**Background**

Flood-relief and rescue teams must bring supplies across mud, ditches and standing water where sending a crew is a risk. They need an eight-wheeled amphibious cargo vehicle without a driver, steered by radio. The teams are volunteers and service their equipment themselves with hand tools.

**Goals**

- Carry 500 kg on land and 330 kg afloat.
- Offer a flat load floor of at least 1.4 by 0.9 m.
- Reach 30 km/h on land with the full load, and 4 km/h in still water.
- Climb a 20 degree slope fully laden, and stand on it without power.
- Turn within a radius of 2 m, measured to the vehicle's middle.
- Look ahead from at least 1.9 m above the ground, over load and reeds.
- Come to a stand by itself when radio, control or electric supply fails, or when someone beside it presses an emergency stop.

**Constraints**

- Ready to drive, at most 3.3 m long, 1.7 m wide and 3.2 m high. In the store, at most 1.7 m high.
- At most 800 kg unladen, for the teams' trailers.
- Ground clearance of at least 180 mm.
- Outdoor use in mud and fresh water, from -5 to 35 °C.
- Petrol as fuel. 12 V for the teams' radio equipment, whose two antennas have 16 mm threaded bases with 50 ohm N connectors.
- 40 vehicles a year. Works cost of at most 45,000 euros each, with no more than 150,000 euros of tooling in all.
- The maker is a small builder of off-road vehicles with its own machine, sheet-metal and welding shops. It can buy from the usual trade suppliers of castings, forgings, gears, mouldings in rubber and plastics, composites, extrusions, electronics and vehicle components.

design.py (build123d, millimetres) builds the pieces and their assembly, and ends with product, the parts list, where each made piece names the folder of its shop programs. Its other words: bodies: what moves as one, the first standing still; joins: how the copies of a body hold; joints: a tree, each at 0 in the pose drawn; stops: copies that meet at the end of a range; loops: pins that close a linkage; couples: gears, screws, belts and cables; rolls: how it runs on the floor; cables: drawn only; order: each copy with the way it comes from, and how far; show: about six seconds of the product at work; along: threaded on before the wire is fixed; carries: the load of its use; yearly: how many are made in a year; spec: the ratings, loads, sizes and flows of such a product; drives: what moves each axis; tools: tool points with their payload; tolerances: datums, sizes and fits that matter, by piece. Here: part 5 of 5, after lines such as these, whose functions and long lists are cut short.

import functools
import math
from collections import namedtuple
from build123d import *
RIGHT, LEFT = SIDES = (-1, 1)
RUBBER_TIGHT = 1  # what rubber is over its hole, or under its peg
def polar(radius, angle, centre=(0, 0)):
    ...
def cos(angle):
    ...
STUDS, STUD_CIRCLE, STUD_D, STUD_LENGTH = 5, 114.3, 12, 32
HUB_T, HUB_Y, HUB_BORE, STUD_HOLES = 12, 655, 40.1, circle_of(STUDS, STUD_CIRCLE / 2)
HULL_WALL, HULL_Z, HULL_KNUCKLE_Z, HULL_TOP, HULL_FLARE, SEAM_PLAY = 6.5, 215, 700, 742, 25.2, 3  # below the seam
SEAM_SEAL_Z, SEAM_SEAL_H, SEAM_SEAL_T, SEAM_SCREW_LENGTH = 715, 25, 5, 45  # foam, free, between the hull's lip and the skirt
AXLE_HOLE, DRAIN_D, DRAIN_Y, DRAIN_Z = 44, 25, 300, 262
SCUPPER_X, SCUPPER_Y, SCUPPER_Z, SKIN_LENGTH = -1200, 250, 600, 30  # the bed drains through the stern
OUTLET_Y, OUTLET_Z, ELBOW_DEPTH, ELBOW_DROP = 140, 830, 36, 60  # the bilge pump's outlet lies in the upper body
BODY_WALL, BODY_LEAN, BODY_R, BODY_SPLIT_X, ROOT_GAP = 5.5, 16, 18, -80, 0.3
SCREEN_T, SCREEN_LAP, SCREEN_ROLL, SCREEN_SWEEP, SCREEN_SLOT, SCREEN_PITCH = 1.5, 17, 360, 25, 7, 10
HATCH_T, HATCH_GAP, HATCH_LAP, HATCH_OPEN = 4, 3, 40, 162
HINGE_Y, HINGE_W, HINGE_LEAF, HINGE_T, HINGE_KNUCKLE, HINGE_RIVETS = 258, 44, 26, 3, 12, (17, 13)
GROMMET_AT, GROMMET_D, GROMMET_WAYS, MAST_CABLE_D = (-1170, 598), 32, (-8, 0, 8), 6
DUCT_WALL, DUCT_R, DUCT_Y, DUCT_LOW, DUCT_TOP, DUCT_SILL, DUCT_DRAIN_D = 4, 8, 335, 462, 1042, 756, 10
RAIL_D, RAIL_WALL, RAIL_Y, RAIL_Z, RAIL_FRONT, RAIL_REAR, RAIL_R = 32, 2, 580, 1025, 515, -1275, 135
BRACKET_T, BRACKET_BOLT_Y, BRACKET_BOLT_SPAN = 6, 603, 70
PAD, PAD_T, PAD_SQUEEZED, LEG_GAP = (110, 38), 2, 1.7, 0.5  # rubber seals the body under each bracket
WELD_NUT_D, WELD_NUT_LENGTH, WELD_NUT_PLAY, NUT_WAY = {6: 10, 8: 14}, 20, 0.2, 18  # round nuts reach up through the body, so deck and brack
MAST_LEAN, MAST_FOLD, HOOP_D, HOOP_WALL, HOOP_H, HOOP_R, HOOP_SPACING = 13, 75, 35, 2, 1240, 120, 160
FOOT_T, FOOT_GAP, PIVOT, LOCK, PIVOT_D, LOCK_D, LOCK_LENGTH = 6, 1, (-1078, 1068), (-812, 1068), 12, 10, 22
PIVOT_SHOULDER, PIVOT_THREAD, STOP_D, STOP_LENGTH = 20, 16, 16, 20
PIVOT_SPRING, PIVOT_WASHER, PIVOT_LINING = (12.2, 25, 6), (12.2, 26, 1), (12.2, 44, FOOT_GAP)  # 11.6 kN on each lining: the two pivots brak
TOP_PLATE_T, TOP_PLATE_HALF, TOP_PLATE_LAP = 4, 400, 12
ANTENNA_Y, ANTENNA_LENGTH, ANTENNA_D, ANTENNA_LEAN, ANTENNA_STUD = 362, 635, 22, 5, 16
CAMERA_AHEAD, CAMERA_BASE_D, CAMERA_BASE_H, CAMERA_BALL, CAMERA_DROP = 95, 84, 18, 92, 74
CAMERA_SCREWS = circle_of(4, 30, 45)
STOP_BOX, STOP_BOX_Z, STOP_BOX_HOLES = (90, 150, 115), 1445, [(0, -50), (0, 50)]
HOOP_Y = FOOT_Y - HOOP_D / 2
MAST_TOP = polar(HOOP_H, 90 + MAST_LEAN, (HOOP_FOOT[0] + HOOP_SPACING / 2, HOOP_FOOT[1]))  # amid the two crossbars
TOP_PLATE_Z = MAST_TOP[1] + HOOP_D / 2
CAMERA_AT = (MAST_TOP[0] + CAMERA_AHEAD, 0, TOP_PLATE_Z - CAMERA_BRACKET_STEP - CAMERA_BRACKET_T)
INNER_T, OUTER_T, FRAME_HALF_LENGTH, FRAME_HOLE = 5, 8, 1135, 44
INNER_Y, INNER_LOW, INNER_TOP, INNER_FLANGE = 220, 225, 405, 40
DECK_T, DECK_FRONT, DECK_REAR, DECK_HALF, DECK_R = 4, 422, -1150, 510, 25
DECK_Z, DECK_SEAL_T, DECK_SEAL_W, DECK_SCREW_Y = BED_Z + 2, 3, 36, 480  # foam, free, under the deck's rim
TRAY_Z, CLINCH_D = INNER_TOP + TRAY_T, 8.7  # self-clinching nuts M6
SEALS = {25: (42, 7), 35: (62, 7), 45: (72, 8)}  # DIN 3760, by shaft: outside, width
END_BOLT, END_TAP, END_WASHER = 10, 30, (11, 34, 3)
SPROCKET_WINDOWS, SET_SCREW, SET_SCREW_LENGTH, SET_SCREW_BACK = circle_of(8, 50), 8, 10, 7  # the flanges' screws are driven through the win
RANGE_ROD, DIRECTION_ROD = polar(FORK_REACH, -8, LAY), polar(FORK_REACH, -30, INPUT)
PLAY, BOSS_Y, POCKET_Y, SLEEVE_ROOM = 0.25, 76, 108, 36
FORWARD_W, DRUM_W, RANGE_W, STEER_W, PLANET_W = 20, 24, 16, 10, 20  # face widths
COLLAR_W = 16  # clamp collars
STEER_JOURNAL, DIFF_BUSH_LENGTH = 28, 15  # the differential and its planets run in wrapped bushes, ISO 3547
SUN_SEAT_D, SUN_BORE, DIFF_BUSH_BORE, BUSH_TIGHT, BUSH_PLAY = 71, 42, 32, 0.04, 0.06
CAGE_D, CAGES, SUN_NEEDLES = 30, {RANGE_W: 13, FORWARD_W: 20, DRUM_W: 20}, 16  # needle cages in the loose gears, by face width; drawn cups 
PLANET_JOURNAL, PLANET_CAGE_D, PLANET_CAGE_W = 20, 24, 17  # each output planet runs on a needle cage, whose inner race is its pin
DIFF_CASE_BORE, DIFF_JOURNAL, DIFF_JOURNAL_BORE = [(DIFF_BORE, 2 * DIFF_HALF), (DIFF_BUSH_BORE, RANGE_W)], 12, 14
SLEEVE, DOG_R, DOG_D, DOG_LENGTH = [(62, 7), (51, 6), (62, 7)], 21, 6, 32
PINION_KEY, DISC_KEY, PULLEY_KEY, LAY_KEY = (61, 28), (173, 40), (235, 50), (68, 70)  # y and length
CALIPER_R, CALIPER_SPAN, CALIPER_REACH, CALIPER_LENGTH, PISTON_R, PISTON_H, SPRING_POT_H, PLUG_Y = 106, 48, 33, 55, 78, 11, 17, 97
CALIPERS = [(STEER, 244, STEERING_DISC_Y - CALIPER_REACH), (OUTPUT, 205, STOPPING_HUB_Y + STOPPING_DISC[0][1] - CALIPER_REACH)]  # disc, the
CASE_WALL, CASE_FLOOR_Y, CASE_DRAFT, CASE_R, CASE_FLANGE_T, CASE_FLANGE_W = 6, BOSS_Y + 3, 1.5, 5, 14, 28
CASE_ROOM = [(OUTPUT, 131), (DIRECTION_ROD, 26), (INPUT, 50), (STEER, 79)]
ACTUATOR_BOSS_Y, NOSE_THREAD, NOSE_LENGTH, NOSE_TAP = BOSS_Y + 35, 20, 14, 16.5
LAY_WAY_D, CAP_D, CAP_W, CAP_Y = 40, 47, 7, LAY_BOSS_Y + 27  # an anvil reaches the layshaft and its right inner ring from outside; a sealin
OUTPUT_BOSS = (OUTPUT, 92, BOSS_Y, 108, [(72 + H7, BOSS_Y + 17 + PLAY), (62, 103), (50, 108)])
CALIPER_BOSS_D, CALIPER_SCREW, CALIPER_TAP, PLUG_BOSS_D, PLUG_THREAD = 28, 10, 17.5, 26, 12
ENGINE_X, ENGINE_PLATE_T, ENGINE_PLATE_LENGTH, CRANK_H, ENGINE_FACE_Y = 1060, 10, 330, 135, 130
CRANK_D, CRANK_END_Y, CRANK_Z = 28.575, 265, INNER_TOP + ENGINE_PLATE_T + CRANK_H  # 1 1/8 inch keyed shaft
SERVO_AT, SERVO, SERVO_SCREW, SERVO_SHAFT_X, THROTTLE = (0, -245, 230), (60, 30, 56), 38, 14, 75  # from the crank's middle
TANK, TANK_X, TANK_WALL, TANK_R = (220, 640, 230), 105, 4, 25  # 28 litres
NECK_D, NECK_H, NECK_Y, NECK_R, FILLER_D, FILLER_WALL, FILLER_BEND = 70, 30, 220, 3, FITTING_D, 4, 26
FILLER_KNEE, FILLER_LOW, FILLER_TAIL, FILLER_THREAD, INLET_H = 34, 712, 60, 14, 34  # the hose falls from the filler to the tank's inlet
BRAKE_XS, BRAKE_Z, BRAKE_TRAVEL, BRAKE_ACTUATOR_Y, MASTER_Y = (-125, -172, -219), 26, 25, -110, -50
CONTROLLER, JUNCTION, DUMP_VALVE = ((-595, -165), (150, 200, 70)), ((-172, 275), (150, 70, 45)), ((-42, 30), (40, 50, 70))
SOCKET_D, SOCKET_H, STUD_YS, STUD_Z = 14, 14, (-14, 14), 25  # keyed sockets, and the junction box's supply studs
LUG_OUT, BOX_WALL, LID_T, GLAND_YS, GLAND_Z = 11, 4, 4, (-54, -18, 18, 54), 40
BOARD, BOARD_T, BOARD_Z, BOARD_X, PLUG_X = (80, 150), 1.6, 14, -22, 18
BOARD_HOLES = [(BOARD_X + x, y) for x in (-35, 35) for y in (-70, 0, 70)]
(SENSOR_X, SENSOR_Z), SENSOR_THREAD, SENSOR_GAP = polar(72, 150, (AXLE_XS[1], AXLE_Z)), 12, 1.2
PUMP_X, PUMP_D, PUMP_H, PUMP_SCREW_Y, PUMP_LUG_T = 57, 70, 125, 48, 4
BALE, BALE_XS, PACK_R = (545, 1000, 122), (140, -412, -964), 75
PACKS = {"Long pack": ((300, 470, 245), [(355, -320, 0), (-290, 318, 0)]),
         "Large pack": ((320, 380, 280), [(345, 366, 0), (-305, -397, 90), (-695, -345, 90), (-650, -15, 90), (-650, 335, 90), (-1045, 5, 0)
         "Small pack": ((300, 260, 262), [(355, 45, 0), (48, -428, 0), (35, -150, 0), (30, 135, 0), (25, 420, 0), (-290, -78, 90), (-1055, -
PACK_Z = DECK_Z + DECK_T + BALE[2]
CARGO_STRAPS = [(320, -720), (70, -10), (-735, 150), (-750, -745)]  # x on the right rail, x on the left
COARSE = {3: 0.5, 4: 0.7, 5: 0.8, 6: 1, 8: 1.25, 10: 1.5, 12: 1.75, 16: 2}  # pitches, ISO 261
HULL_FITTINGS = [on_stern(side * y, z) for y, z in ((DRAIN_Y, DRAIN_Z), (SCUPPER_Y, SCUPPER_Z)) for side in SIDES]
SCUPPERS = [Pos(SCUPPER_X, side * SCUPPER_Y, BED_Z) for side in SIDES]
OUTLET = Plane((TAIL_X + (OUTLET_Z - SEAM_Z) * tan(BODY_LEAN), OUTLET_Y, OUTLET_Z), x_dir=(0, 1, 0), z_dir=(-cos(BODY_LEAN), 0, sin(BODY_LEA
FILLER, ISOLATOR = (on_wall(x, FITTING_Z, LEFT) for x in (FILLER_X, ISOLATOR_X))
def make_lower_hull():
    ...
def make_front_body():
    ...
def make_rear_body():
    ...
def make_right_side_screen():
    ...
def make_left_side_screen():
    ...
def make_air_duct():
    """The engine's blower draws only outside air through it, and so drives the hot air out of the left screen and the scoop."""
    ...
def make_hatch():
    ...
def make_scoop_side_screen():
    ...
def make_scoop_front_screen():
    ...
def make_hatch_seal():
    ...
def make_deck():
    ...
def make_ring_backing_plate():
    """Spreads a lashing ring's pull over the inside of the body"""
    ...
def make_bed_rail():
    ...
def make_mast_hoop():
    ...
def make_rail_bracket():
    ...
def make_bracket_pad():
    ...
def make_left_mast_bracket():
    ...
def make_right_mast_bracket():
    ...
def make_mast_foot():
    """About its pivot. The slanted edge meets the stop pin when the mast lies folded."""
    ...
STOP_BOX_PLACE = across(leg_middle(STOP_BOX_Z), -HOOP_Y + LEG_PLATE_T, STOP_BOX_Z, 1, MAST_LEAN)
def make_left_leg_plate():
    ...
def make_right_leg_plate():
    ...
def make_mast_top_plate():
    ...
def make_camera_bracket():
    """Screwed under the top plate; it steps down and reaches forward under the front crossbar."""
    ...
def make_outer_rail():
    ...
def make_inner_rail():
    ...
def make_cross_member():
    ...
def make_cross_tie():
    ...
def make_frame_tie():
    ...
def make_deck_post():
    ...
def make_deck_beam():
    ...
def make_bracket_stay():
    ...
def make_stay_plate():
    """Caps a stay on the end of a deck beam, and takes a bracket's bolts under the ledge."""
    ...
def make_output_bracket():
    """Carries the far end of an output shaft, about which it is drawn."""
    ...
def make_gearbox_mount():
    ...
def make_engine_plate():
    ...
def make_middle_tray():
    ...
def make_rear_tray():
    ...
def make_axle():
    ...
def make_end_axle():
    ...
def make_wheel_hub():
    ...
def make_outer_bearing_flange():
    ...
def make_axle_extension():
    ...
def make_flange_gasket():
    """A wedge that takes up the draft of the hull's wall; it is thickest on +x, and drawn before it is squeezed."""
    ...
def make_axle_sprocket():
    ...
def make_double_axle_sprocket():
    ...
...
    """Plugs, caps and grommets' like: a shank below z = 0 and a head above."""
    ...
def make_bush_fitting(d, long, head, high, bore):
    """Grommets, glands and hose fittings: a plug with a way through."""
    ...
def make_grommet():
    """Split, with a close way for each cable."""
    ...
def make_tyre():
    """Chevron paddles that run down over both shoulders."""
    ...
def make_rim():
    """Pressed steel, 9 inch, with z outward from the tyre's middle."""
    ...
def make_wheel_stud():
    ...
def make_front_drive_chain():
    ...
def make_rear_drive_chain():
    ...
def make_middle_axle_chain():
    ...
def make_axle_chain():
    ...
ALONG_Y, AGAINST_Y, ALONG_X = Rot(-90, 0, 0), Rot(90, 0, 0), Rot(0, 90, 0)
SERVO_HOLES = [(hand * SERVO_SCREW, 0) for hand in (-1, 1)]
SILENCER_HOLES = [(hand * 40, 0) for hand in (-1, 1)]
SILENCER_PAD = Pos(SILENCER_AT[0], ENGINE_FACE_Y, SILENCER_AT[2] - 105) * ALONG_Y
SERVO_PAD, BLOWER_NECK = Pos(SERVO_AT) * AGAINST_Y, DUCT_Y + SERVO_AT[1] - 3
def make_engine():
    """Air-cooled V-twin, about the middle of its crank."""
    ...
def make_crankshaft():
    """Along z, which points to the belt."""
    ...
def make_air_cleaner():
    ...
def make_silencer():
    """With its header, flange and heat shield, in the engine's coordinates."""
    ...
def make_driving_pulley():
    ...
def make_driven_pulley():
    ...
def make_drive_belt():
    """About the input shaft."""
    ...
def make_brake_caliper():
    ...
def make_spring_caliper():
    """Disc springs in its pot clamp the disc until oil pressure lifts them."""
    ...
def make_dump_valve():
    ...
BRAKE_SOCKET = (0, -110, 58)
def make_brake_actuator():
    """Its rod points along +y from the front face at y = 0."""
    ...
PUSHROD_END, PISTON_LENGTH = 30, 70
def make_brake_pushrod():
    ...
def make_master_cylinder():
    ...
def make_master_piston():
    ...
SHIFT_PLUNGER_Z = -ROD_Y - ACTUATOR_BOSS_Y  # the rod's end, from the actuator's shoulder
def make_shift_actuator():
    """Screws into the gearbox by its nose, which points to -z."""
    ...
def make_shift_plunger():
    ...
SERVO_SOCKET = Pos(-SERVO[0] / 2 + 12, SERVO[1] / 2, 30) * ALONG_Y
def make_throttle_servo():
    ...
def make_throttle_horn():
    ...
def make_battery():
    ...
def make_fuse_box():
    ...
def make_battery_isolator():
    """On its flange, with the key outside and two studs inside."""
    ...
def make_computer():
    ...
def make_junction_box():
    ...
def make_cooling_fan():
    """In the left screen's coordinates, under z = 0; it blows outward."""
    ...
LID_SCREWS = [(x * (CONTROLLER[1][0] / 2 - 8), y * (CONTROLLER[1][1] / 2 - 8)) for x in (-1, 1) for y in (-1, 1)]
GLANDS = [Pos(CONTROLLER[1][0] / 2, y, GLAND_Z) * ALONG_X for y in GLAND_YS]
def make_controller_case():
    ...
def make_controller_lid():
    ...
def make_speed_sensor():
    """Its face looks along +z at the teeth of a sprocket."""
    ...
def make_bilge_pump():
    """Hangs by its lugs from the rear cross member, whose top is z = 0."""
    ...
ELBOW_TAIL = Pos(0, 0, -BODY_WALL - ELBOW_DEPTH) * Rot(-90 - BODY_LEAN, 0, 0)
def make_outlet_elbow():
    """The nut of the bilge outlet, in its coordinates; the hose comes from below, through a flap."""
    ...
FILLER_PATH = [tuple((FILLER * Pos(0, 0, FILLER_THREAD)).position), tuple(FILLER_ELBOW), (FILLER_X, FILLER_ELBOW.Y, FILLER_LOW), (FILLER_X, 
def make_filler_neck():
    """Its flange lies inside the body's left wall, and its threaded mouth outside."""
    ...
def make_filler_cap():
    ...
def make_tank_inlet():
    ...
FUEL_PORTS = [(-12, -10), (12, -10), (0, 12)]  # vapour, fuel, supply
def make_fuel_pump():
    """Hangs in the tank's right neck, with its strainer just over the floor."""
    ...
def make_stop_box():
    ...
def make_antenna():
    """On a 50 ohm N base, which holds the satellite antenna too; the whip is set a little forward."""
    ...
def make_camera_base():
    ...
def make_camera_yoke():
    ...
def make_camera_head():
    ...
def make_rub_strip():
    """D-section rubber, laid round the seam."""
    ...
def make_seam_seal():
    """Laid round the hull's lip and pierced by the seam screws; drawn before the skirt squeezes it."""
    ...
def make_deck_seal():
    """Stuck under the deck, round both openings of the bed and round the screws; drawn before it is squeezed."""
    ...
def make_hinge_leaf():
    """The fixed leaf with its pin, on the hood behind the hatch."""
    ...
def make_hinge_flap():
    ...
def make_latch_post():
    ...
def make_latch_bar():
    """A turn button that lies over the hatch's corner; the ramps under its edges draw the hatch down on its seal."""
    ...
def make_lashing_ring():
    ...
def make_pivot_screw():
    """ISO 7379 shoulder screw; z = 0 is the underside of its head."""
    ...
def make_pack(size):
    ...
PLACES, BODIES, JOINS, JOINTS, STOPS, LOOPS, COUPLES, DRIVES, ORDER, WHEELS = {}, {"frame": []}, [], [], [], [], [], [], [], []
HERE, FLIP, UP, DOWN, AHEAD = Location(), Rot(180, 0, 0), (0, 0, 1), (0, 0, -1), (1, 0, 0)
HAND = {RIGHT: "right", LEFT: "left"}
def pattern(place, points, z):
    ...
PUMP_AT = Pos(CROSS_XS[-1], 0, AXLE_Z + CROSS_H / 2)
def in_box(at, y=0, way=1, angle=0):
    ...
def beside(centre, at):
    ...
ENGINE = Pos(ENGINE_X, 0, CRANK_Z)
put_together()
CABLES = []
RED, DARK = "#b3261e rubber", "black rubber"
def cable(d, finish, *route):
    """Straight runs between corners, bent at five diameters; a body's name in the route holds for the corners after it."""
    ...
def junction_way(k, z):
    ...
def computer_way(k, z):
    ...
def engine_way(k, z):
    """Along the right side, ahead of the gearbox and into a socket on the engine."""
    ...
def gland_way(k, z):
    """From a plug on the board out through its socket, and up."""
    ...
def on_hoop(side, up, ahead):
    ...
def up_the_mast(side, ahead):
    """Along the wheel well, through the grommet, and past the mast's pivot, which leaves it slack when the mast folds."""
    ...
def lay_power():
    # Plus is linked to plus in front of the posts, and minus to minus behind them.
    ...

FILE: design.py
def lay_signals():
    cable(6, DARK, *gland_way(2, 560), (-445, 200, 560), *computer_way(6, 560)[::-1])
    cable(8, DARK, *gland_way(3, 530), (-330, 258, 530), *junction_way(0, 530)[::-1])
    for k, x in zip((8, 6, 2), BRAKE_XS):
        at = (x, BRAKE_ACTUATOR_Y + BRAKE_SOCKET[1])
        cable(8, DARK, *junction_way(k, 630), (*at, 630), (*at, TRAY_Z + BRAKE_Z + BRAKE_SOCKET[2] + SOCKET_H))
    for k, side in ((11, LEFT), (10, RIGHT)):
        cable(5, DARK, *junction_way(k, 700), (-60, side * 80, 700), (SENSOR_X, side * 80, 700), (SENSOR_X, side * 80, SENSOR_Z), (SENSOR_X, side * (INNER_Y - INNER_T - 30), SENSOR_Z))
    ends = [[in_box(at, -y) for y in (340, ACTUATOR_BOSS_Y + 118 + SOCKET_H)] for at in (RANGE_ROD, DIRECTION_ROD)]
    ends.append([(660, -340, 640), (800, -275, 860), *[ENGINE * SERVO_PAD * SERVO_SOCKET * Pos(0, 0, z) for z in (65, SOCKET_H)]])
    ends.append(engine_way(0, 590)[1:])
    for k, (end, z) in enumerate(zip(ends, (572, 606, 640, 590))):
        way = junction_way((3, 4, 5, 7)[k], 650 + 8 * k)
        cable(6, DARK, *way, (-260 - 12 * k, 150, way[1][2]), (-260 - 12 * k, -340, way[1][2]), (-120, -340, z), *end)
    radio, satellite, own = GROMMET_WAYS
    cable(MAST_CABLE_D, DARK, *gland_way(0, 600), (-560, -300, 600), *up_the_mast(RIGHT, own), *[STOP_BOX_PLACE * Pos(0, STOP_BOX[1] / 2 + y, 25) for y in (110, 0)])
    for side in SIDES:
        for k, ahead in enumerate((radio, satellite)):
            stud = (MAST_TOP[0] + ahead - radio / 2, side * ANTENNA_Y)
            cable(MAST_CABLE_D, DARK, *computer_way(2 + side + k, 718), *up_the_mast(side, ahead), on_hoop(side, HOOP_H - HOOP_R, ahead),
                  (stud[0], side * (ANTENNA_Y + 60), TOP_PLATE_Z - 130), (*stud, TOP_PLATE_Z - 95), (*stud, TOP_PLATE_Z + TOP_PLATE_T - 26))
    x, _, z = on_hoop(LEFT, HOOP_H - HOOP_D / 2 - 5, 0)
    cable(MAST_CABLE_D, DARK, *computer_way(5, 696), *up_the_mast(LEFT, own), on_hoop(LEFT, HOOP_H - 100, own), (x, HOOP_Y - 100, z), (x, 80, z),
          *[Pos(CAMERA_AT) * Pos(-CAMERA_BASE_D / 2 - back, 0, -10) for back in (70, 0)])


def fuel_way(k, z):
    x, y = beside((TANK_X, -NECK_Y), FUEL_PORTS[k])
    return [(x, y, TRAY_Z + TANK[2] + NECK_H + 5 + SOCKET_H), (x, y, z)]


def lay_hoses():
    level, valve_x, valve_y, valve_half = TRAY_Z + BRAKE_Z, *DUMP_VALVE[0], DUMP_VALVE[1][1] / 2
    (steer_disc, steer_angle, steer_y), (stop_disc, stop_angle, stop_y) = CALIPERS
    for side in SIDES:
        x, y = BRAKE_XS[1 + side], 125 + 20 * side
        piston = [in_box(polar(PISTON_R, steer_angle, steer_disc), side * out) for out in (230, steer_y + CALIPER_LENGTH + PISTON_H)]
        cable(6, DARK, (x, MASTER_Y + 120, level), (x, y, level), (x, y, 500), (-40, y, 672), (300, side * 140, 672), (440, side * 230, 600), *piston)
        back = [in_box(polar(CALIPER_R + out, stop_angle, stop_disc), side * (stop_y + 25)) for out in (62, 12)]
        port = (valve_x + side * 12, valve_y + side * 16)
        cable(6, DARK, (*port, TRAY_Z + DUMP_VALVE[1][2]), (*port, 658), (230, side * 110, 658), (440, side * 130, 580), *back)
    # from the stopping brake's master cylinder to the dump valve, and from there back to its reservoir
    x, high = BRAKE_XS[1], TRAY_Z + 50
    cable(6, DARK, (x, MASTER_Y + 120, level), (x, 175, level), (valve_x, 175, high), (valve_x, valve_y + valve_half, high))
    cable(6, DARK, (valve_x, valve_y - valve_half, high), (valve_x, -50, high), (valve_x, -50, 570), (x, MASTER_Y + 55, 570), (x, MASTER_Y + 55, level + 82))
    # fuel to the carburettor, and the tank's vapour to the air cleaner, both on the side away from the silencer
    for d, k, y, end in ((9, 1, -30, [(560, -30, 850), (ENGINE_X - 35, -30, 850)]), (6, 0, -60, [(560, -60, 850), (700, -60, 960), (ENGINE_X - 170, -60, 960)])):
        cable(d, DARK, *fuel_way(k, 722), (300 + 20 * k, y, 722), (470, y, 722), *end)
    cable(FILLER_D, DARK, FILLER_PATH[-1], (TANK_X, NECK_Y + FILLER_TAIL, TRAY_Z + TANK[2] + NECK_H + INLET_H))
    pump, tail = PUMP_AT.position.X + PUMP_X, OUTLET * ELBOW_TAIL
    cable(24, "grey rubber", (pump, PUMP_D / 2, 275), (pump, OUTLET_Y, 275), (pump, OUTLET_Y, 520), *[tail * Pos(0, 0, ELBOW_DROP + z) for z in (90, 0)])
    for scupper, stern in zip(SCUPPERS, HULL_FITTINGS[2:]):
        cable(24, "grey rubber", scupper * Pos(0, 0, -SKIN_LENGTH), *[stern * Pos(0, 0, -z) for z in ((SCUPPER_X - stern.position.X) / cos(HULL_FLARE), SKIN_LENGTH)])
    horn = ENGINE * SERVO_PAD * Pos(SERVO_SHAFT_X, 32, SERVO[2] + 6)
    cable(3, "steel", "throttle", horn, horn * Pos(0, 0, 20), "frame", horn * Pos(90, 35, 20), (ENGINE_X + 100, -180, 845), (ENGINE_X, -150, 845), (ENGINE_X, -100, 845))  # the horn turns aft and pulls it 40
    top = PACK_Z + max(size[2] for size, _ in PACKS.values()) + 8
    for right, left in CARGO_STRAPS:
        halves = [[(x, side * RAIL_Y, RAIL_Z + RAIL_D / 2), (x, side * (RAIL_Y - 8), top - 45), (x + (other - x) / 16, side * (RAIL_Y - 80), top)]
                  for side, x, other in ((RIGHT, right, left), (LEFT, left, right))]
        cable(14, "#6b5f55 fabric", *halves[0], *halves[1][::-1])  # flat webbing, hooked on the rail


lay_power()
lay_signals()
lay_hoses()


# ================================================================ what the pieces are made of, and what is bought
TAN, BLACK, SCREEN_GREY, ZINC = "#a8917c plastic", "black paint", "#2a2d31 paint", "zinc steel"
S235, S355, GEAR_STEEL, SHEET_ALUMINIUM = "mild steel S235", "structural steel S355", "case-hardening steel 16MnCr5", "aluminium 5052-H32"


def made(material, finish, *names):
    return {name: {"folder": name.lower().replace(" ", "_"), "material": material, "finish": finish} for name in names}


def bought(name, grams, finish="steel", material="steel", **words):
    return {"bought": name, "grams": grams, "finish": finish, "material": material, **words}


def unit(name, finish, material="steel", **grams):
    """The fixed and the moving parts of what is sold as one."""
    return {piece.replace("_", " "): bought(name, mass, finish, material) for piece, mass in grams.items()}


def thread(male, d, place, start, end, pitch=None):
    return {"male": male, "d": d, "pitch": pitch or COARSE[d], "from": tuple((place * Pos(0, 0, start)).position), "to": tuple((place * Pos(0, 0, end)).position)}


def tapped(d, place, points, depth):
    return [thread(False, d, at, 0, depth) for at in pattern(place, points, 0)]


STANDARDS = {"Cap screw": "ISO4762", "Hex bolt": "ISO4017", "Button screw": "ISO7380", "Board screw": "ISO7380", "Dowel": "ISO2338"}
PIECES = {
    **made("HDPE", "#1b1c1e plastic", "Lower hull", "Fuel tank", "Air duct"),
    **made("HDPE", TAN, "Front body", "Rear body"),
    **made("ASA", TAN, "Hatch"),
    **made("foam", "black rubber", "Hatch seal"),
    **made("rubber NBR", "black rubber", "Flange gasket"),
    **made("rubber EPDM", "black rubber", "Battery mat", "Bracket pad"),
    **made("acetal (POM)", "white plastic", "Tensioner slipper"),
    **made("FR4", "green plastic", "Controller board"),
    **made(SHEET_ALUMINIUM, SCREEN_GREY, "Right side screen", "Left side screen"),
    **made("ASA", "black plastic", "Scoop side screen", "Scoop front screen"),
    **made(SHEET_ALUMINIUM, "aluminium", "Deck", "Ring backing plate"),
    **made("aluminium A356", "aluminium", "Right gearbox half", "Left gearbox half"),
    **made("aluminium 6061-T6", "aluminium", "Outer bearing flange", "Axle extension"),
    **made(SHEET_ALUMINIUM, BLACK, "Mast hoop", "Mast foot", "Left leg plate", "Right leg plate", "Mast top plate", "Camera bracket"),
    **made(S235, BLACK, "Bed rail", "Rail bracket", "Left mast bracket", "Right mast bracket",
           "Inner rail", "Frame tie", "Deck post", "Deck beam", "Bracket stay", "Stay plate", "Output bracket",
           "Gearbox mount", "Engine plate", "Middle tray", "Rear tray"),
    **made(S355, BLACK, "Outer rail", "Cross member", "Cross tie"),
    **made(S235, ZINC, "Tank strap", "Battery strap"),
    **made(S355, ZINC, "Wheel hub"),
    **made("alloy steel 42CrMo4", ZINC, "Tensioner bar"),
    **made(S355, "steel", "Shift fork", "Shift rod", "Drum web", "Drum cover"),
    **made("alloy steel 42CrMo4", ZINC, "Axle", "End axle"),
    **made("alloy steel 42CrMo4", "steel", "Output shaft", "Planet carrier"),
    **made("steel C45", "steel", "Axle sprocket", "Double axle sprocket", "Output sprocket", "Double output sprocket", "Steering disc", "Stopping disc"),
    **made("stainless steel 304", "stainless steel", "Tailpipe"),
    **made(GEAR_STEEL, "steel", "Forward pinion", "Reverse pinion", "High range pinion", "Low range pinion", "Reverse idler", "Idler pin", "Forward wheel", "Drum pinion",
           "Input shaft", "Layshaft", "Dog sleeve", "Differential case", "Differential cover", "Differential planet", "Steering shaft", "Steering pinion", "Sun wheel",
           "Sun gear", "Planet gear", "Planet pin", "Right ring gear", "Left ring gear"),

    **{name: {"bought": f"{standard} {name.split(',')[0].split()[-1]}"} for name in PLACES for kind, standard in STANDARDS.items() if name.startswith(kind)},
    **{f"{ring} {size}": {"bought": f"BEARING {size}"} for ring in ("Bearing", "Inner ring") for size in ("6005", "6203", "6205")},
    **unit("ball bearing 6207-2RS, 35 x 72 x 17", "steel", Bearing_6207=200, Inner_ring_6207=90),
    **unit("ball bearing 6305, 25 x 62 x 17", "steel", Bearing_6305=165, Inner_ring_6305=65),
    **unit("ball bearing 61816, 80 x 100 x 10", "steel", Bearing_61816=100, Inner_ring_61816=50),
    **unit("self-aligning flanged ball bearing unit 206, oval, 30 mm, with clamp collar", "dark grey paint", "cast iron", Flange_bearing=700, Flange_bearing_ring=160),
    "Set screw M8, thread lock": {"bought": f"ISO4026 M{SET_SCREW}x{SET_SCREW_LENGTH}"},
    "Dog pin": bought(f"hardened dowel ISO 8734, {DOG_D} m6 x {DOG_LENGTH}", 7),

    "Stop pin": {"bought": f"ISO2338 {STOP_D}x{STOP_LENGTH}"},
    "Wheel nut": {"bought": f"ISO4032 M{STUD_D}"},
    "Lock nut M6": {"bought": "ISO7040 M6"},
    "Lock nut M10": {"bought": "ISO7040 M10"},
    "Clinch nut M6": {"bought": "CLINCH M6"},
    "Weld nut M6": bought("round weld nut M6, 10 x 20", 8),
    "Weld nut M8": bought("round weld nut M8, 14 x 20", 16),
    "Weld nut M10": bought("hexagon weld nut DIN 929 M10", 10),
    "Disc spring": bought("four nested disc springs DIN 2093 A 25 x 12.2 x 1.5, 11.6 kN", 18),
    "Thrust washer": bought("hardened axial bearing washer AS 1226, 12 x 26 x 1", 3),
    "Friction washer": bought("friction lining 12.2 x 44 x 1", 3, "dark grey plastic", "phenolic laminate"),
    "Antenna nut": {"bought": f"ISO4035 M{ANTENNA_STUD}"},
    "Seam screw": {"bought": f"TAPPING 4.8x{SEAM_SCREW_LENGTH}"},
    "Screen rivet": {"bought": f"RIVET 4x{BODY_WALL + SCREEN_T:g}", "finish": BLACK},
    "Clip rivet": {"bought": f"RIVET 4x{BODY_WALL:g}", "finish": "aluminium"},
    "Duct rivet": {"bought": f"RIVET 4x{BODY_WALL + SCREEN_T + DUCT_WALL:g}", "finish": BLACK},
    "Hatch rivet": {"bought": f"RIVET 4x{HINGE_T + HATCH_T}", "finish": BLACK},
    "Body rivet": {"bought": f"RIVET 4x{HINGE_T + BODY_WALL}", "finish": BLACK},
    "Bracket rivet": {"bought": f"RIVET 6x{BRACKET_T + LEG_GAP + BODY_WALL:g}"},
    "Pivot screw": bought("shoulder screw ISO 7379, 12 x 20, M10", 44),
    "Lock pin": bought("ball lock pin 10 mm", 50, "stainless steel", "stainless steel"),
    "Wheel stud": bought("knurled wheel stud M12 x 32", 40),
    "End washer": bought("extra large washer ISO 7094 M10", 19),
    **{f"Key 8x7x{long}": bought(f"parallel key DIN 6885 A 8 x 7 x {long}", round(0.42 * long)) for _, long in (PINION_KEY, DISC_KEY, PULLEY_KEY, LAY_KEY)},
    "Collar 25": bought("one-piece clamp collar 25 x 40 x 16", 95),
    "Sun needle bearing": bought("drawn cup needle bearing HK 3516, 35 x 42 x 16", 36),
    "Needle cage 20x17": bought("needle roller cage K 20 x 24 x 17", 11),
    "Bush 28x15": bought("wrapped bronze bush ISO 3547 28 x 32 x 15", 24, "bronze", "bronze"),
    "Bush 12x15": bought("wrapped bronze bush ISO 3547 12 x 14 x 15", 5, "bronze", "bronze"),
    **{f"Needle cage 25x{long}": bought(f"needle roller cage K 25 x {CAGE_D} x {long}", long) for long in CAGES.values()},
    **{f"Shaft seal {d}": bought(f"shaft seal DIN 3760 AS {d} x {outside} x {wide}", d - 10, "black rubber", "rubber NBR") for d, (outside, wide) in SEALS.items()},
    "Sealing cap": bought(f"gearbox sealing cap {CAP_D} x {CAP_W}, NBR on steel", 18, "black rubber", "rubber NBR"),
    "Oil plug": bought("magnetic drain plug M12 with its seal", 28),
    "Breather": bought("gearbox breather M12", 35, "brass", "brass"),

    "Tyre": bought("ATV wheel, 25 x 12-9 paddle tyre on a steel rim, 5 x 114.3", 9500, "#2b2f33 rubber", "rubber"),
    "Rim": bought("ATV wheel, 25 x 12-9 paddle tyre on a steel rim, 5 x 114.3", 4200, "#3c4247 paint"),
    "Axle chain": bought("roller chain ISO 606 12A, 94 links", 2600),
    "Front drive chain": bought("roller chain ISO 606 12A, 60 links", 1650),
    "Rear drive chain": bought("duplex roller chain ISO 606 12A-2, 50 links", 2800),
    "Middle axle chain": bought("duplex roller chain ISO 606 12A-2, 94 links", 5200),
    **unit("V-twin petrol motor 750 cc, 22 kW, 60 N m, with blower, starter, 40 A alternator and speed encoder", "dark grey paint", "aluminium", Engine=37000, Crankshaft=8000),
    "Air cleaner": bought("canister air cleaner with clamp", 1400, "black plastic", "PP"),
    "Silencer": bought("stainless silencer with header and heat shield", 4900, "stainless steel", "stainless steel"),
    "Driving pulley": bought("centrifugal CVT driving pulley, 1 1/8 inch bore", 5200, "aluminium", "aluminium"),
    "Driven pulley": bought("torque-sensing CVT driven pulley, 25 mm bore", 4800, "aluminium", "aluminium"),
    "Drive belt": bought("CVT V-belt 30 x 14", 650, "black rubber", "rubber"),
    "Brake caliper": bought("hydraulic disc brake caliper, 34 mm piston, 450 N m on a 180 mm disc at 80 bar", 900, "dark grey paint", "aluminium"),
    "Spring caliper": bought("spring-applied disc brake caliper, released by 70 bar, 450 N m on a 180 mm disc", 1500, "dark grey paint", "cast iron"),
    "Dump valve": bought("solenoid valve 12 V 1.5 A, 100 bar, open to the reservoir without current, with restrictor", 450, "aluminium", "aluminium"),
    **unit("ball screw linear actuator 12 V 10 A, 1 kN at 50 mm/s, 25 mm, with holding brake, driver and potentiometer", "dark grey paint", "aluminium", Brake_actuator=1400, Brake_pushrod=150),
    **unit("brake master cylinder 12.7 mm with reservoir", "aluminium", "aluminium", Master_cylinder=450, Master_piston=60),
    **unit("tubular linear actuator 12 V 3 A, 300 N, with sprung plunger, driver and potentiometer", "dark grey paint", "aluminium", Shift_actuator=520, Shift_plunger=50),
    **unit("sealed servo 12 V 2 A, 6 N m, with potentiometer", "black plastic", "aluminium", Throttle_servo=260, Throttle_horn=15),

    "Battery": bought("AGM battery U1, 12 V 35 Ah", 11000, "black plastic", "ABS"),
    "Fuse box": bought("sealed fuse and relay box with starter relay, 12 V 250 A", 900, "black plastic", "PA6-GF30"),
    "Battery isolator": bought("sealed battery isolator switch 12 V 250 A", 250, "black plastic", "PA6-GF30"),
    "Cooling fan": bought("sealed axial fan 190 mm, 12 V 6 A, 0.2 m3/s, ignition-protected", 900, "black plastic", "PA6-GF30"),
    "Computer": bought("rugged computer with radio and satellite receiver, 12 V 60 W", 3200, "dark grey paint", "aluminium"),
    "Junction box": bought("junction box 12 V 50 A, two M6 supply studs, 12 fused and keyed sockets for 13 A and CAN", 600, "black plastic", "PA6-GF30"),
    "Controller case": bought("die-cast enclosure 150 x 200 x 74, IP67, with lid and vent", 900, "aluminium", "aluminium"),
    "Controller lid": bought("die-cast enclosure 150 x 200 x 74, IP67, with lid and vent", 320, "aluminium", "aluminium"),
    "Panel socket": bought("keyed panel socket M20, IP67, with its lead to a Mini-Fit plug", 25, "black plastic", "PA6"),
    "Speed sensor": bought("inductive tooth encoder M12, 12 V", 45, "stainless steel", "stainless steel"),
    "Bilge pump": bought("automatic bilge pump 12 V 3 A, 30 l/min, with float switch and alarm contact", 550, "#c0281e plastic", "PA6-GF30"),
    "Stop box": bought("emergency stop button in a sealed die-cast box, two break contacts", 900, BLACK, "aluminium"),
    "Stop button": bought("emergency stop button in a sealed die-cast box, two break contacts", 40, "#c0281e plastic", "PC"),
    "Antenna": bought("omnidirectional whip antenna, with a satellite antenna in its 50 ohm N base", 380, "black plastic", "glass fibre"),
    **unit("pan and tilt camera 12 V 10 W, with servo motors and encoders", "black plastic", "aluminium", Camera_base=250, Camera_yoke=300, Camera_head=450),

    "Rub strip": bought("D-section rub strip 46 x 20", 7500, "black rubber", "rubber EPDM"),
    "Seam seal": bought(f"closed-cell EPDM foam tape {SEAM_SEAL_H} x {SEAM_SEAL_T}", 140, "black rubber", "foam"),
    "Deck seal": bought(f"self-adhesive closed-cell foam tape {DECK_SEAL_W} x {DECK_SEAL_T}", 80, "black rubber", "foam"),
    **unit("torque hinge, 3 N m", BLACK, "zinc", Hinge_leaf=45, Hinge_flap=30),
    **unit("friction turn latch, M10 post", BLACK, "stainless steel", Latch_post=35, Latch_bar=60),
    "Lashing ring": bought("lashing ring on a plate, 2 kN", 140, "#6f6256 paint"),
    "Grommet": bought("split grommet 32 mm for three 6 mm cables", 14, "black rubber", "rubber EPDM"),
    "Rail cap": bought("rubber plug for tube 32 x 2", 12, "black rubber", "rubber EPDM"),
    "Drain plug": bought("expanding drain plug 25 mm", 20, "black rubber", "rubber NBR"),
    "Skin fitting": bought("skin fitting 25 mm for 19 mm hose, with its gasket", 20, "black plastic", "PA6"),
    "Outlet elbow": bought("elbow M25 x 1.5 for 19 mm hose, with non-return valve", 45, "black plastic", "PA6"),
    "Outlet nut": bought("back nut M25 x 1.5", 8, "black plastic", "PA6"),
    "Filler neck": bought("angled fuel filler neck M48 x 3, with flange and gasket", 380, "aluminium", "aluminium"),
    "Filler cap": bought("fuel cap M48 x 3, with its seal", 60, "black plastic", "PA6"),
    "Tank inlet": bought("fuel inlet elbow 48 mm in a grommet", 90, "black rubber", "rubber NBR"),
    "Fuel pump": bought("in-tank fuel pump 12 V 1 A, 0.3 bar, with filter, shut-off valve and vent, in a grommet 48 mm", 350, "black rubber", "rubber NBR"),
    "Bale": bought("cargo bale", 15000, "#b9ab98 fabric", "fabric", prop=True),
    **{name: bought(name.lower(), 8000, "#cbbfae fabric", "fabric", prop=True) for name in PACKS},
}
THREADS = {
    "Pivot screw": [thread(True, 10, HERE, -PIVOT_SHOULDER, -PIVOT_SHOULDER - PIVOT_THREAD)],
    **{f"Weld nut M{d}": [thread(False, d, HERE, 0, -WELD_NUT_LENGTH)] for d in WELD_NUT_D},
    "Weld nut M10": [thread(False, 10, HERE, 0, HEX[10][2])],
    "Wheel stud": [thread(True, STUD_D, HERE, HUB_T + 1, STUD_LENGTH)],
    "Oil plug": [thread(True, PLUG_THREAD, HERE, 0, -12)],
    "Breather": [thread(True, PLUG_THREAD, HERE, 0, -12)],
    "Engine": tapped(8, SILENCER_PAD, SILENCER_HOLES, -20) + tapped(6, SERVO_PAD, SERVO_HOLES, -20),
    "Crankshaft": [thread(False, END_BOLT, HERE, CRANK_END_Y, CRANK_END_Y - END_TAP)],
    "Brake pushrod": [thread(True, 8, ALONG_Y, PUSHROD_END, PUSHROD_END + 12)],
    "Master piston": [thread(False, 8, ALONG_Y, 0, 14)],
    "Shift actuator": [thread(True, NOSE_THREAD, HERE, 0, -NOSE_LENGTH, 1.5)],
    "Shift plunger": [thread(True, 6, HERE, SHIFT_PLUNGER_Z, SHIFT_PLUNGER_Z - 9)],
    "Controller case": tapped(4, Pos(0, 0, CONTROLLER[1][2]), LID_SCREWS, -12) + tapped(3, Pos(0, 0, BOARD_Z), BOARD_HOLES, -9) + [thread(False, 20, at, 0, -BOX_WALL, 1.5) for at in GLANDS],
    "Panel socket": [thread(True, 20, HERE, 0, -9, 1.5)],
    "Speed sensor": [thread(True, SENSOR_THREAD, HERE, 0, 22, 1)],
    "Stop box": tapped(6, HERE, STOP_BOX_HOLES, 16),
    "Antenna": [thread(True, ANTENNA_STUD, HERE, 0, -26)],
    "Camera base": tapped(4, HERE, CAMERA_SCREWS, -10),
    "Latch post": [thread(True, 10, HERE, 0, -BODY_WALL - 12)],
    "Skin fitting": [thread(True, DRAIN_D, HERE, -BODY_WALL, -SKIN_LENGTH, 1.5)],
    "Outlet elbow": [thread(False, DRAIN_D, HERE, -BODY_WALL, -SKIN_LENGTH, 1.5)],
    "Filler neck": [thread(True, FILLER_D, FILLER, 0, FILLER_THREAD, 3)],
    "Filler cap": [thread(False, FILLER_D, HERE, 0, 2 - FILLER_THREAD, 3)],
    "Outlet nut": [thread(False, DRAIN_D, HERE, 0, 8, 1.5)],
}


def placed(name, piece):
    return [place * piece for place in PLACES[name]]


if __name__ == "__main__":
    assembly = Compound(children=[
        *placed("Lower hull", make_lower_hull()),  # Lower hull
        *placed("Front body", make_front_body()),  # Front body
        *placed("Rear body", make_rear_body()),  # Rear body
        *placed("Right side screen", make_right_side_screen()),  # Right side screen
        *placed("Left side screen", make_left_side_screen()),  # Left side screen
        *placed("Air duct", make_air_duct()),  # Air duct
        *placed("Hatch", make_hatch()),  # Hatch
        *placed("Scoop side screen", make_scoop_side_screen()),  # Scoop side screen
        *placed("Scoop front screen", make_scoop_front_screen()),  # Scoop front screen
        *placed("Hatch seal", make_hatch_seal()),  # Hatch seal
        *placed("Deck", make_deck()),  # Deck
        *placed("Ring backing plate", make_ring_backing_plate()),  # Ring backing plate
        *placed("Bed rail", make_bed_rail()),  # Bed rail
        *placed("Mast hoop", make_mast_hoop()),  # Mast hoop
        *placed("Rail bracket", make_rail_bracket()),  # Rail bracket
        *placed("Bracket pad", make_bracket_pad()),  # Bracket pad
        *placed("Left mast bracket", make_left_mast_bracket()),  # Left mast bracket
        *placed("Right mast bracket", make_right_mast_bracket()),  # Right mast bracket
        *placed("Mast foot", make_mast_foot()),  # Mast foot
        *placed("Left leg plate", make_left_leg_plate()),  # Left leg plate
        *placed("Right leg plate", make_right_leg_plate()),  # Right leg plate
        *placed("Mast top plate", make_mast_top_plate()),  # Mast top plate
        *placed("Camera bracket", make_camera_bracket()),  # Camera bracket
        *placed("Outer rail", make_outer_rail()),  # Outer rail
        *placed("Inner rail", make_inner_rail()),  # Inner rail
        *placed("Cross member", make_cross_member()),  # Cross member
        *placed("Cross tie", make_cross_tie()),  # Cross tie
        *placed("Frame tie", make_frame_tie()),  # Frame tie
        *placed("Deck post", make_deck_post()),  # Deck post
        *placed("Deck beam", make_deck_beam()),  # Deck beam
        *placed("Bracket stay", make_bracket_stay()),  # Bracket stay
        *placed("Stay plate", make_stay_plate()),  # Stay plate
        *placed("Output bracket", make_output_bracket()),  # Output bracket
        *placed("Gearbox mount", make_gearbox_mount()),  # Gearbox mount
        *placed("Engine plate", make_engine_plate()),  # Engine plate
        *placed("Middle tray", make_middle_tray()),  # Middle tray
        *placed("Rear tray", make_rear_tray()),  # Rear tray
        *placed("Axle", make_axle()),  # Axle
        *placed("End axle", make_end_axle()),  # End axle
        *placed("Wheel hub", make_wheel_hub()),  # Wheel hub
        *placed("Outer bearing flange", make_outer_bearing_flange()),  # Outer bearing flange
        *placed("Axle extension", make_axle_extension()),  # Axle extension
        *placed("Flange gasket", make_flange_gasket()),  # Flange gasket
        *placed("Axle sprocket", make_axle_sprocket()),  # Axle sprocket
        *placed("Double axle sprocket", make_double_axle_sprocket()),  # Double axle sprocket
        *placed("Output sprocket", make_output_sprocket()),  # Output sprocket
        *placed("Double output sprocket", make_double_output_sprocket()),  # Double output sprocket
        *placed("Tensioner slipper", make_tensioner_slipper()),  # Tensioner slipper
        *placed("Tensioner bar", make_tensioner_bar()),  # Tensioner bar
        *placed("Forward pinion", make_forward_pinion()),  # Forward pinion
        *placed("Reverse pinion", make_reverse_pinion()),  # Reverse pinion
        *placed("High range pinion", make_high_range_pinion()),  # High range pinion
        *placed("Low range pinion", make_low_range_pinion()),  # Low range pinion
        *placed("Reverse idler", make_reverse_idler()),  # Reverse idler
        *placed("Idler pin", make_idler_pin()),  # Idler pin
        *placed("Forward wheel", make_forward_wheel()),  # Forward wheel
        *placed("Drum pinion", make_drum_pinion()),  # Drum pinion
        *placed("Input shaft", make_input_shaft()),  # Input shaft
        *placed("Layshaft", make_layshaft()),  # Layshaft
        *placed("Dog sleeve", make_dog_sleeve()),  # Dog sleeve
        *placed("Shift fork", make_shift_fork()),  # Shift fork
        *placed("Shift rod", make_shift_rod()),  # Shift rod
        *placed("Differential case", make_differential_case()),  # Differential case
        *placed("Differential cover", make_differential_cover()),  # Differential cover
        *placed("Differential planet", make_differential_planet()),  # Differential planet
        *placed("Steering shaft", make_steering_shaft()),  # Steering shaft
        *placed("Steering pinion", make_steering_pinion()),  # Steering pinion
        *placed("Sun wheel", make_sun_wheel()),  # Sun wheel
        *placed("Sun gear", make_sun_gear()),  # Sun gear
        *placed("Planet gear", make_planet_gear()),  # Planet gear
        *placed("Planet pin", make_planet_pin()),  # Planet pin
        *placed("Planet carrier", make_planet_carrier()),  # Planet carrier
        *placed("Output shaft", make_output_shaft()),  # Output shaft
        *placed("Drum web", make_drum_web()),  # Drum web
        *placed("Drum cover", make_drum_cover()),  # Drum cover
        *placed("Right ring gear", make_right_ring_gear()),  # Right ring gear
        *placed("Left ring gear", make_left_ring_gear()),  # Left ring gear
        *placed("Steering disc", make_steering_disc()),  # Steering disc
        *placed("Stopping disc", make_stopping_disc()),  # Stopping disc
        *placed("Right gearbox half", make_right_gearbox_half()),  # Right gearbox half
        *placed("Left gearbox half", make_left_gearbox_half()),  # Left gearbox half
        *placed("Fuel tank", make_fuel_tank()),  # Fuel tank
        *placed("Tank strap", make_tank_strap()),  # Tank strap
        *placed("Battery strap", make_battery_strap()),  # Battery strap
        *placed("Battery mat", make_battery_mat()),  # Battery mat
        *placed("Tailpipe", make_tailpipe()),  # Tailpipe
        *placed("Controller board", make_controller_board()),  # Controller board
        *placed("Hex bolt M10x30, thread lock", make_hex_bolt(10, 30)),  # Hex bolt M10x30, thread lock
        *placed("Hex bolt M10x40, thread lock", make_hex_bolt(10, 40)),  # Hex bolt M10x40, thread lock
        *placed("Hex bolt M10x140, thread lock", make_hex_bolt(10, 140)),  # Hex bolt M10x140, thread lock
        *placed("Hex bolt M10x160, thread lock", make_hex_bolt(10, 160)),  # Hex bolt M10x160, thread lock
        *placed("Antenna nut", make_nut(ANTENNA_STUD)),  # Antenna nut
        *placed("Wheel nut", make_nut(STUD_D)),  # Wheel nut
        *placed("Lock nut M10", make_lock_nut(10)),  # Lock nut M10
        *placed("Lock nut M6", make_lock_nut(6)),  # Lock nut M6
        *placed("Clinch nut M6", make_clinch_nut()),  # Clinch nut M6
        *placed("Weld nut M6", make_weld_nut(6)),  # Weld nut M6
        *placed("Weld nut M8", make_weld_nut(8)),  # Weld nut M8
        *placed("Weld nut M10", make_nut(10)),  # Weld nut M10
        *placed("Cap screw M10x35, thread lock", make_cap_screw(10, 35)),  # Cap screw M10x35, thread lock
        *placed("Cap screw M10x40, thread lock", make_cap_screw(10, 40)),  # Cap screw M10x40, thread lock
        *placed("Cap screw M10x70, thread lock", make_cap_screw(10, 70)),  # Cap screw M10x70, thread lock
        *placed("Cap screw M4x12, thread lock", make_cap_screw(4, 12)),  # Cap screw M4x12, thread lock
        *placed("Cap screw M5x25, thread lock", make_cap_screw(5, 25)),  # Cap screw M5x25, thread lock
        *placed("Cap screw M6x12, thread lock", make_cap_screw(6, 12)),  # Cap screw M6x12, thread lock
        *placed("Cap screw M6x16, thread lock", make_cap_screw(6, 16)),  # Cap screw M6x16, thread lock
        *placed("Cap screw M6x55, thread lock", make_cap_screw(6, 55)),  # Cap screw M6x55, thread lock
        *placed("Cap screw M8x25", make_cap_screw(8, 25)),  # Cap screw M8x25
        *placed("Cap screw M8x25, thread lock", make_cap_screw(8, 25)),  # Cap screw M8x25, thread lock
        *placed("Board screw M3x8, thread lock", make_button_screw(3, 8)),  # Board screw M3x8, thread lock
        *placed("Button screw M6x16", make_button_screw(6, 16)),  # Button screw M6x16
        *placed("Button screw M6x16, thread lock", make_button_screw(6, 16)),  # Button screw M6x16, thread lock
        *placed("Button screw M6x20", make_button_screw(6, 20)),  # Button screw M6x20
        *placed("Button screw M8x20, thread lock", make_button_screw(8, 20)),  # Button screw M8x20, thread lock
        *placed("Set screw M8, thread lock", make_set_screw()),  # Set screw M8, thread lock
        *placed("Seam screw", make_seam_screw()),  # Seam screw
        *placed("Body rivet", make_rivet(4, HINGE_T + BODY_WALL)),  # Body rivet
        *placed("Bracket rivet", make_rivet(6, BRACKET_T + LEG_GAP + BODY_WALL)),  # Bracket rivet
        *placed("Clip rivet", make_rivet(4, BODY_WALL)),  # Clip rivet
        *placed("Duct rivet", make_rivet(4, BODY_WALL + SCREEN_T + DUCT_WALL)),  # Duct rivet
        *placed("Hatch rivet", make_rivet(4, HINGE_T + HATCH_T)),  # Hatch rivet
        *placed("Screen rivet", make_rivet(4, BODY_WALL + SCREEN_T)),  # Screen rivet
        *placed("Dog pin", make_dowel(DOG_D, DOG_LENGTH)),  # Dog pin
        *placed("Dowel 5x24", make_dowel(5, 24)),  # Dowel 5x24
        *placed("Dowel 8x24", make_dowel(8, 24)),  # Dowel 8x24
        *placed("Stop pin", make_dowel(STOP_D, STOP_LENGTH)),  # Stop pin
        *placed("Collar 25", make_ring(25, 40, COLLAR_W)),  # Collar 25
        *placed("End washer", make_ring(*END_WASHER)),  # End washer
        *placed("Outlet nut", make_ring(DRAIN_D, 38, 8)),  # Outlet nut
        *placed("Disc spring", make_ring(*PIVOT_SPRING)),  # Disc spring
        *placed("Thrust washer", make_ring(*PIVOT_WASHER)),  # Thrust washer
        *placed("Friction washer", make_ring(*PIVOT_LINING)),  # Friction washer
        *placed("Bush 12x15", make_bush(DIFF_JOURNAL, DIFF_JOURNAL_BORE, DIFF_BUSH_LENGTH)),  # Bush 12x15
        *placed("Bush 28x15", make_bush(STEER_JOURNAL, DIFF_BUSH_BORE, DIFF_BUSH_LENGTH)),  # Bush 28x15
        *placed("Needle cage 25x13", make_needle_cage(CAGES[RANGE_W])),  # Needle cage 25x13
        *placed("Needle cage 25x20", make_needle_cage(CAGES[FORWARD_W])),  # Needle cage 25x20
        *placed("Needle cage 20x17", make_needle_cage(PLANET_CAGE_W, PLANET_JOURNAL, PLANET_CAGE_D)),  # Needle cage 20x17
        *placed("Sun needle bearing", make_bush(35, SUN_BORE, SUN_NEEDLES)),  # Sun needle bearing
        *placed("Inner ring 6005", make_inner_ring("6005")),  # Inner ring 6005
        *placed("Inner ring 6203", make_inner_ring("6203")),  # Inner ring 6203
        *placed("Inner ring 6205", make_inner_ring("6205")),  # Inner ring 6205
        *placed("Inner ring 6207", make_inner_ring("6207")),  # Inner ring 6207
        *placed("Inner ring 6305", make_inner_ring("6305")),  # Inner ring 6305
        *placed("Inner ring 61816", make_inner_ring("61816")),  # Inner ring 61816
        *placed("Bearing 6005", make_outer_ring("6005")),  # Bearing 6005
        *placed("Bearing 6203", make_outer_ring("6203")),  # Bearing 6203
        *placed("Bearing 6205", make_outer_ring("6205")),  # Bearing 6205
        *placed("Bearing 6207", make_outer_ring("6207")),  # Bearing 6207
        *placed("Bearing 6305", make_outer_ring("6305")),  # Bearing 6305
        *placed("Bearing 61816", make_outer_ring("61816")),  # Bearing 61816
        *placed("Flange bearing", make_flange_bearing()),  # Flange bearing
        *placed("Flange bearing ring", make_flange_bearing_ring()),  # Flange bearing ring
        *placed("Shaft seal 25", make_shaft_seal(25)),  # Shaft seal 25
        *placed("Shaft seal 35", make_shaft_seal(35)),  # Shaft seal 35
        *placed("Shaft seal 45", make_shaft_seal(45)),  # Shaft seal 45
        *placed("Sealing cap", make_sealing_cap()),  # Sealing cap
        *placed("Key 8x7x28", make_key(PINION_KEY[1])),  # Key 8x7x28
        *placed("Key 8x7x40", make_key(DISC_KEY[1])),  # Key 8x7x40
        *placed("Key 8x7x50", make_key(PULLEY_KEY[1])),  # Key 8x7x50
        *placed("Key 8x7x70", make_key(LAY_KEY[1])),  # Key 8x7x70
        *placed("Breather", make_plug(PLUG_THREAD, 12, 20, 18)),  # Breather
        *placed("Drain plug", make_plug(DRAIN_D, 12, 40, 6)),  # Drain plug
        *placed("Filler cap", make_filler_cap()),  # Filler cap
        *placed("Filler neck", make_filler_neck()),  # Filler neck
        *placed("Tank inlet", make_tank_inlet()),  # Tank inlet
        *placed("Lock pin", make_plug(LOCK_D, LOCK_LENGTH, 22, 14)),  # Lock pin
        *placed("Oil plug", make_plug(PLUG_THREAD, 12, 20, 8)),  # Oil plug
        *placed("Rail cap", make_plug(RAIL_D - 2 * RAIL_WALL + RUBBER_TIGHT, 12, RAIL_D, 4)),  # Rail cap
        *placed("Stop button", make_plug(22, 20, 40, 24)),  # Stop button
        *placed("Skin fitting", make_bush_fitting(DRAIN_D, SKIN_LENGTH, 42, 5, 19)),  # Skin fitting
        *placed("Outlet elbow", make_outlet_elbow()),  # Outlet elbow
        *placed("Panel socket", make_bush_fitting(20, 9, 26, 18, 12)),  # Panel socket
        *placed("Fuel pump", make_fuel_pump()),  # Fuel pump
        *placed("Grommet", make_grommet()),  # Grommet
        *placed("Tyre", make_tyre()),  # Tyre
        *placed("Rim", make_rim()),  # Rim
        *placed("Wheel stud", make_wheel_stud()),  # Wheel stud
        *placed("Axle chain", make_axle_chain()),  # Axle chain
        *placed("Middle axle chain", make_middle_axle_chain()),  # Middle axle chain
        *placed("Front drive chain", make_front_drive_chain()),  # Front drive chain
        *placed("Rear drive chain", make_rear_drive_chain()),  # Rear drive chain
        *placed("Engine", make_engine()),  # Engine
        *placed("Crankshaft", make_crankshaft()),  # Crankshaft
        *placed("Air cleaner", make_air_cleaner()),  # Air cleaner
        *placed("Silencer", make_silencer()),  # Silencer
        *placed("Driving pulley", make_driving_pulley()),  # Driving pulley
        *placed("Driven pulley", make_driven_pulley()),  # Driven pulley
        *placed("Drive belt", make_drive_belt()),  # Drive belt
        *placed("Brake caliper", make_brake_caliper()),  # Brake caliper
        *placed("Spring caliper", make_spring_caliper()),  # Spring caliper
        *placed("Dump valve", make_dump_valve()),  # Dump valve
        *placed("Brake actuator", make_brake_actuator()),  # Brake actuator
        *placed("Brake pushrod", make_brake_pushrod()),  # Brake pushrod
        *placed("Master cylinder", make_master_cylinder()),  # Master cylinder
        *placed("Master piston", make_master_piston()),  # Master piston
        *placed("Shift actuator", make_shift_actuator()),  # Shift actuator
        *placed("Shift plunger", make_shift_plunger()),  # Shift plunger
        *placed("Throttle servo", make_throttle_servo()),  # Throttle servo
        *placed("Throttle horn", make_throttle_horn()),  # Throttle horn
        *placed("Battery", make_battery()),  # Battery
        *placed("Fuse box", make_fuse_box()),  # Fuse box
        *placed("Battery isolator", make_battery_isolator()),  # Battery isolator
        *placed("Cooling fan", make_cooling_fan()),  # Cooling fan
        *placed("Computer", make_computer()),  # Computer
        *placed("Junction box", make_junction_box()),  # Junction box
        *placed("Controller case", make_controller_case()),  # Controller case
        *placed("Controller lid", make_controller_lid()),  # Controller lid
        *placed("Speed sensor", make_speed_sensor()),  # Speed sensor
        *placed("Bilge pump", make_bilge_pump()),  # Bilge pump
        *placed("Stop box", make_stop_box()),  # Stop box
        *placed("Antenna", make_antenna()),  # Antenna
        *placed("Camera base", make_camera_base()),  # Camera base
        *placed("Camera yoke", make_camera_yoke()),  # Camera yoke
        *placed("Camera head", make_camera_head()),  # Camera head
        *placed("Rub strip", make_rub_strip()),  # Rub strip
        *placed("Seam seal", make_seam_seal()),  # Seam seal
        *placed("Deck seal", make_deck_seal()),  # Deck seal
        *placed("Hinge leaf", make_hinge_leaf()),  # Hinge leaf
        *placed("Hinge flap", make_hinge_flap()),  # Hinge flap
        *placed("Latch post", make_latch_post()),  # Latch post
        *placed("Latch bar", make_latch_bar()),  # Latch bar
        *placed("Lashing ring", make_lashing_ring()),  # Lashing ring
        *placed("Pivot screw", make_pivot_screw()),  # Pivot screw
        *placed("Bale", make_pack(BALE)),  # Bale
        *placed("Large pack", make_pack(PACKS["Large pack"][0])),  # Large pack
        *placed("Long pack", make_pack(PACKS["Long pack"][0])),  # Long pack
        *placed("Small pack", make_pack(PACKS["Small pack"][0])),  # Small pack
    ])

product = {
    "name": "8x8 amphibious unmanned cargo vehicle",
    "yearly": 40,
    "pieces": {name: {**words, "threads": THREADS[name]} if name in THREADS else words for name, words in PIECES.items()},
    "bodies": BODIES,
    "joins": JOINS,
    "joints": JOINTS,
    "stops": STOPS,
    "loops": LOOPS,
    "couples": COUPLES,
    "drives": DRIVES,
    # 500 kg on land. Afloat it takes two thirds of that, 330 kg: it then trims 4 degrees by the stern with the skirt 100 mm clear there, and rights itself from 25 degrees of heel.
    "tools": [{"on": "Deck-1", "at": [BALE_XS[1], 0, DECK_Z + DECK_T], "payload_kg": 500}],
    "carries": [{"on": ["Deck-1"], "newtons": 4900}],
    "tolerances": {f"{HAND[side].title()} gearbox half": {
        "general": "ISO 2768-mK", "datums": [[0, side * (CASE_ROOM[0][1] + 10), 0], [OUTPUT_BOSS[4][0][0] / 2, 0, BOSS_Y + 10]],
        "features": [{"at": [*at, CASE_FLANGE_T / 2], "size": "H7", "position": 0.05} for at in seen(CASE_DOWELS, side)]} for side in SIDES},
    "rolls": {"along": AHEAD, "wheels": WHEELS, "driven_by": "right axle 1"},

    # Supply: one 12 V rail from two 35 Ah batteries in parallel, through the isolator in the left side to the fuse box; the return is wired.
    # Fuse box: starter 200 A (25 mm2, by relay); charge from the alternator 40 A (10 mm2); junction box 50 A (10 mm2 on its studs, by relay); computer 5 A; controller board 1 A;
    #   bilge pump 3 A (by its float switch, or by relay); and behind the ignition relay the ignition 3 A, fuel pump 1 A, cooling fan 6 A and dump valve 1.5 A.
    # Controller board: 5 V and 3.3 V of its own; four low-side drivers for those relays' coils; CAN to the computer and the junction box;
    #   inputs, through the junction box, for both tooth encoders, the engine's speed encoder and the bilge pump's alarm contact.
    # Junction box, one fused 13 A socket each with supply and CAN: three brake actuators (10 A), two shift actuators (3 A), throttle servo (2 A), all with driver and potentiometer.
    # Computer: both whips and both satellite antennas on coaxial cable, and the camera with its pan and tilt motors (1 A), through the grommets and up the rear hoop.
    # Stopping brake: springs apply it. Its actuator releases it by oil pressure, which stands only while the dump valve has current.
    # Stop button: its loop feeds the coils of the ignition and starter relays. The button, a blown fuse, a lost supply or a reset drops the ignition relay, and so does
    #   the board when radio or CAN fall silent: engine and fuel stop, the valve opens and the springs brake both outputs.
    "cables": CABLES,
    "order": ORDER,
    "show": [{"move": {"stopping brake": BRAKE_TRAVEL, "throttle": 20}, "seconds": 0.5},
             {"move": {"crankshaft": 10000, "right steering shaft": 0, "throttle": 60}, "seconds": 2},
             {"move": {"crankshaft": 16000, "right steering shaft": -808, "right steering brake": BRAKE_TRAVEL, "camera pan": 90}, "seconds": 1.5},
             {"move": {"crankshaft": 22000, "right steering shaft": 0, "right steering brake": 0, "left steering brake": BRAKE_TRAVEL, "camera pan": -90}, "seconds": 1.5},
             {"move": {"left steering brake": 0, "stopping brake": 0, "throttle": 0, "camera pan": 0, "camera tilt": 45}, "seconds": 1}],
    "spec": {"grams": 685000, "volts": 12, "use": "vehicle, outdoor, wet"},
}
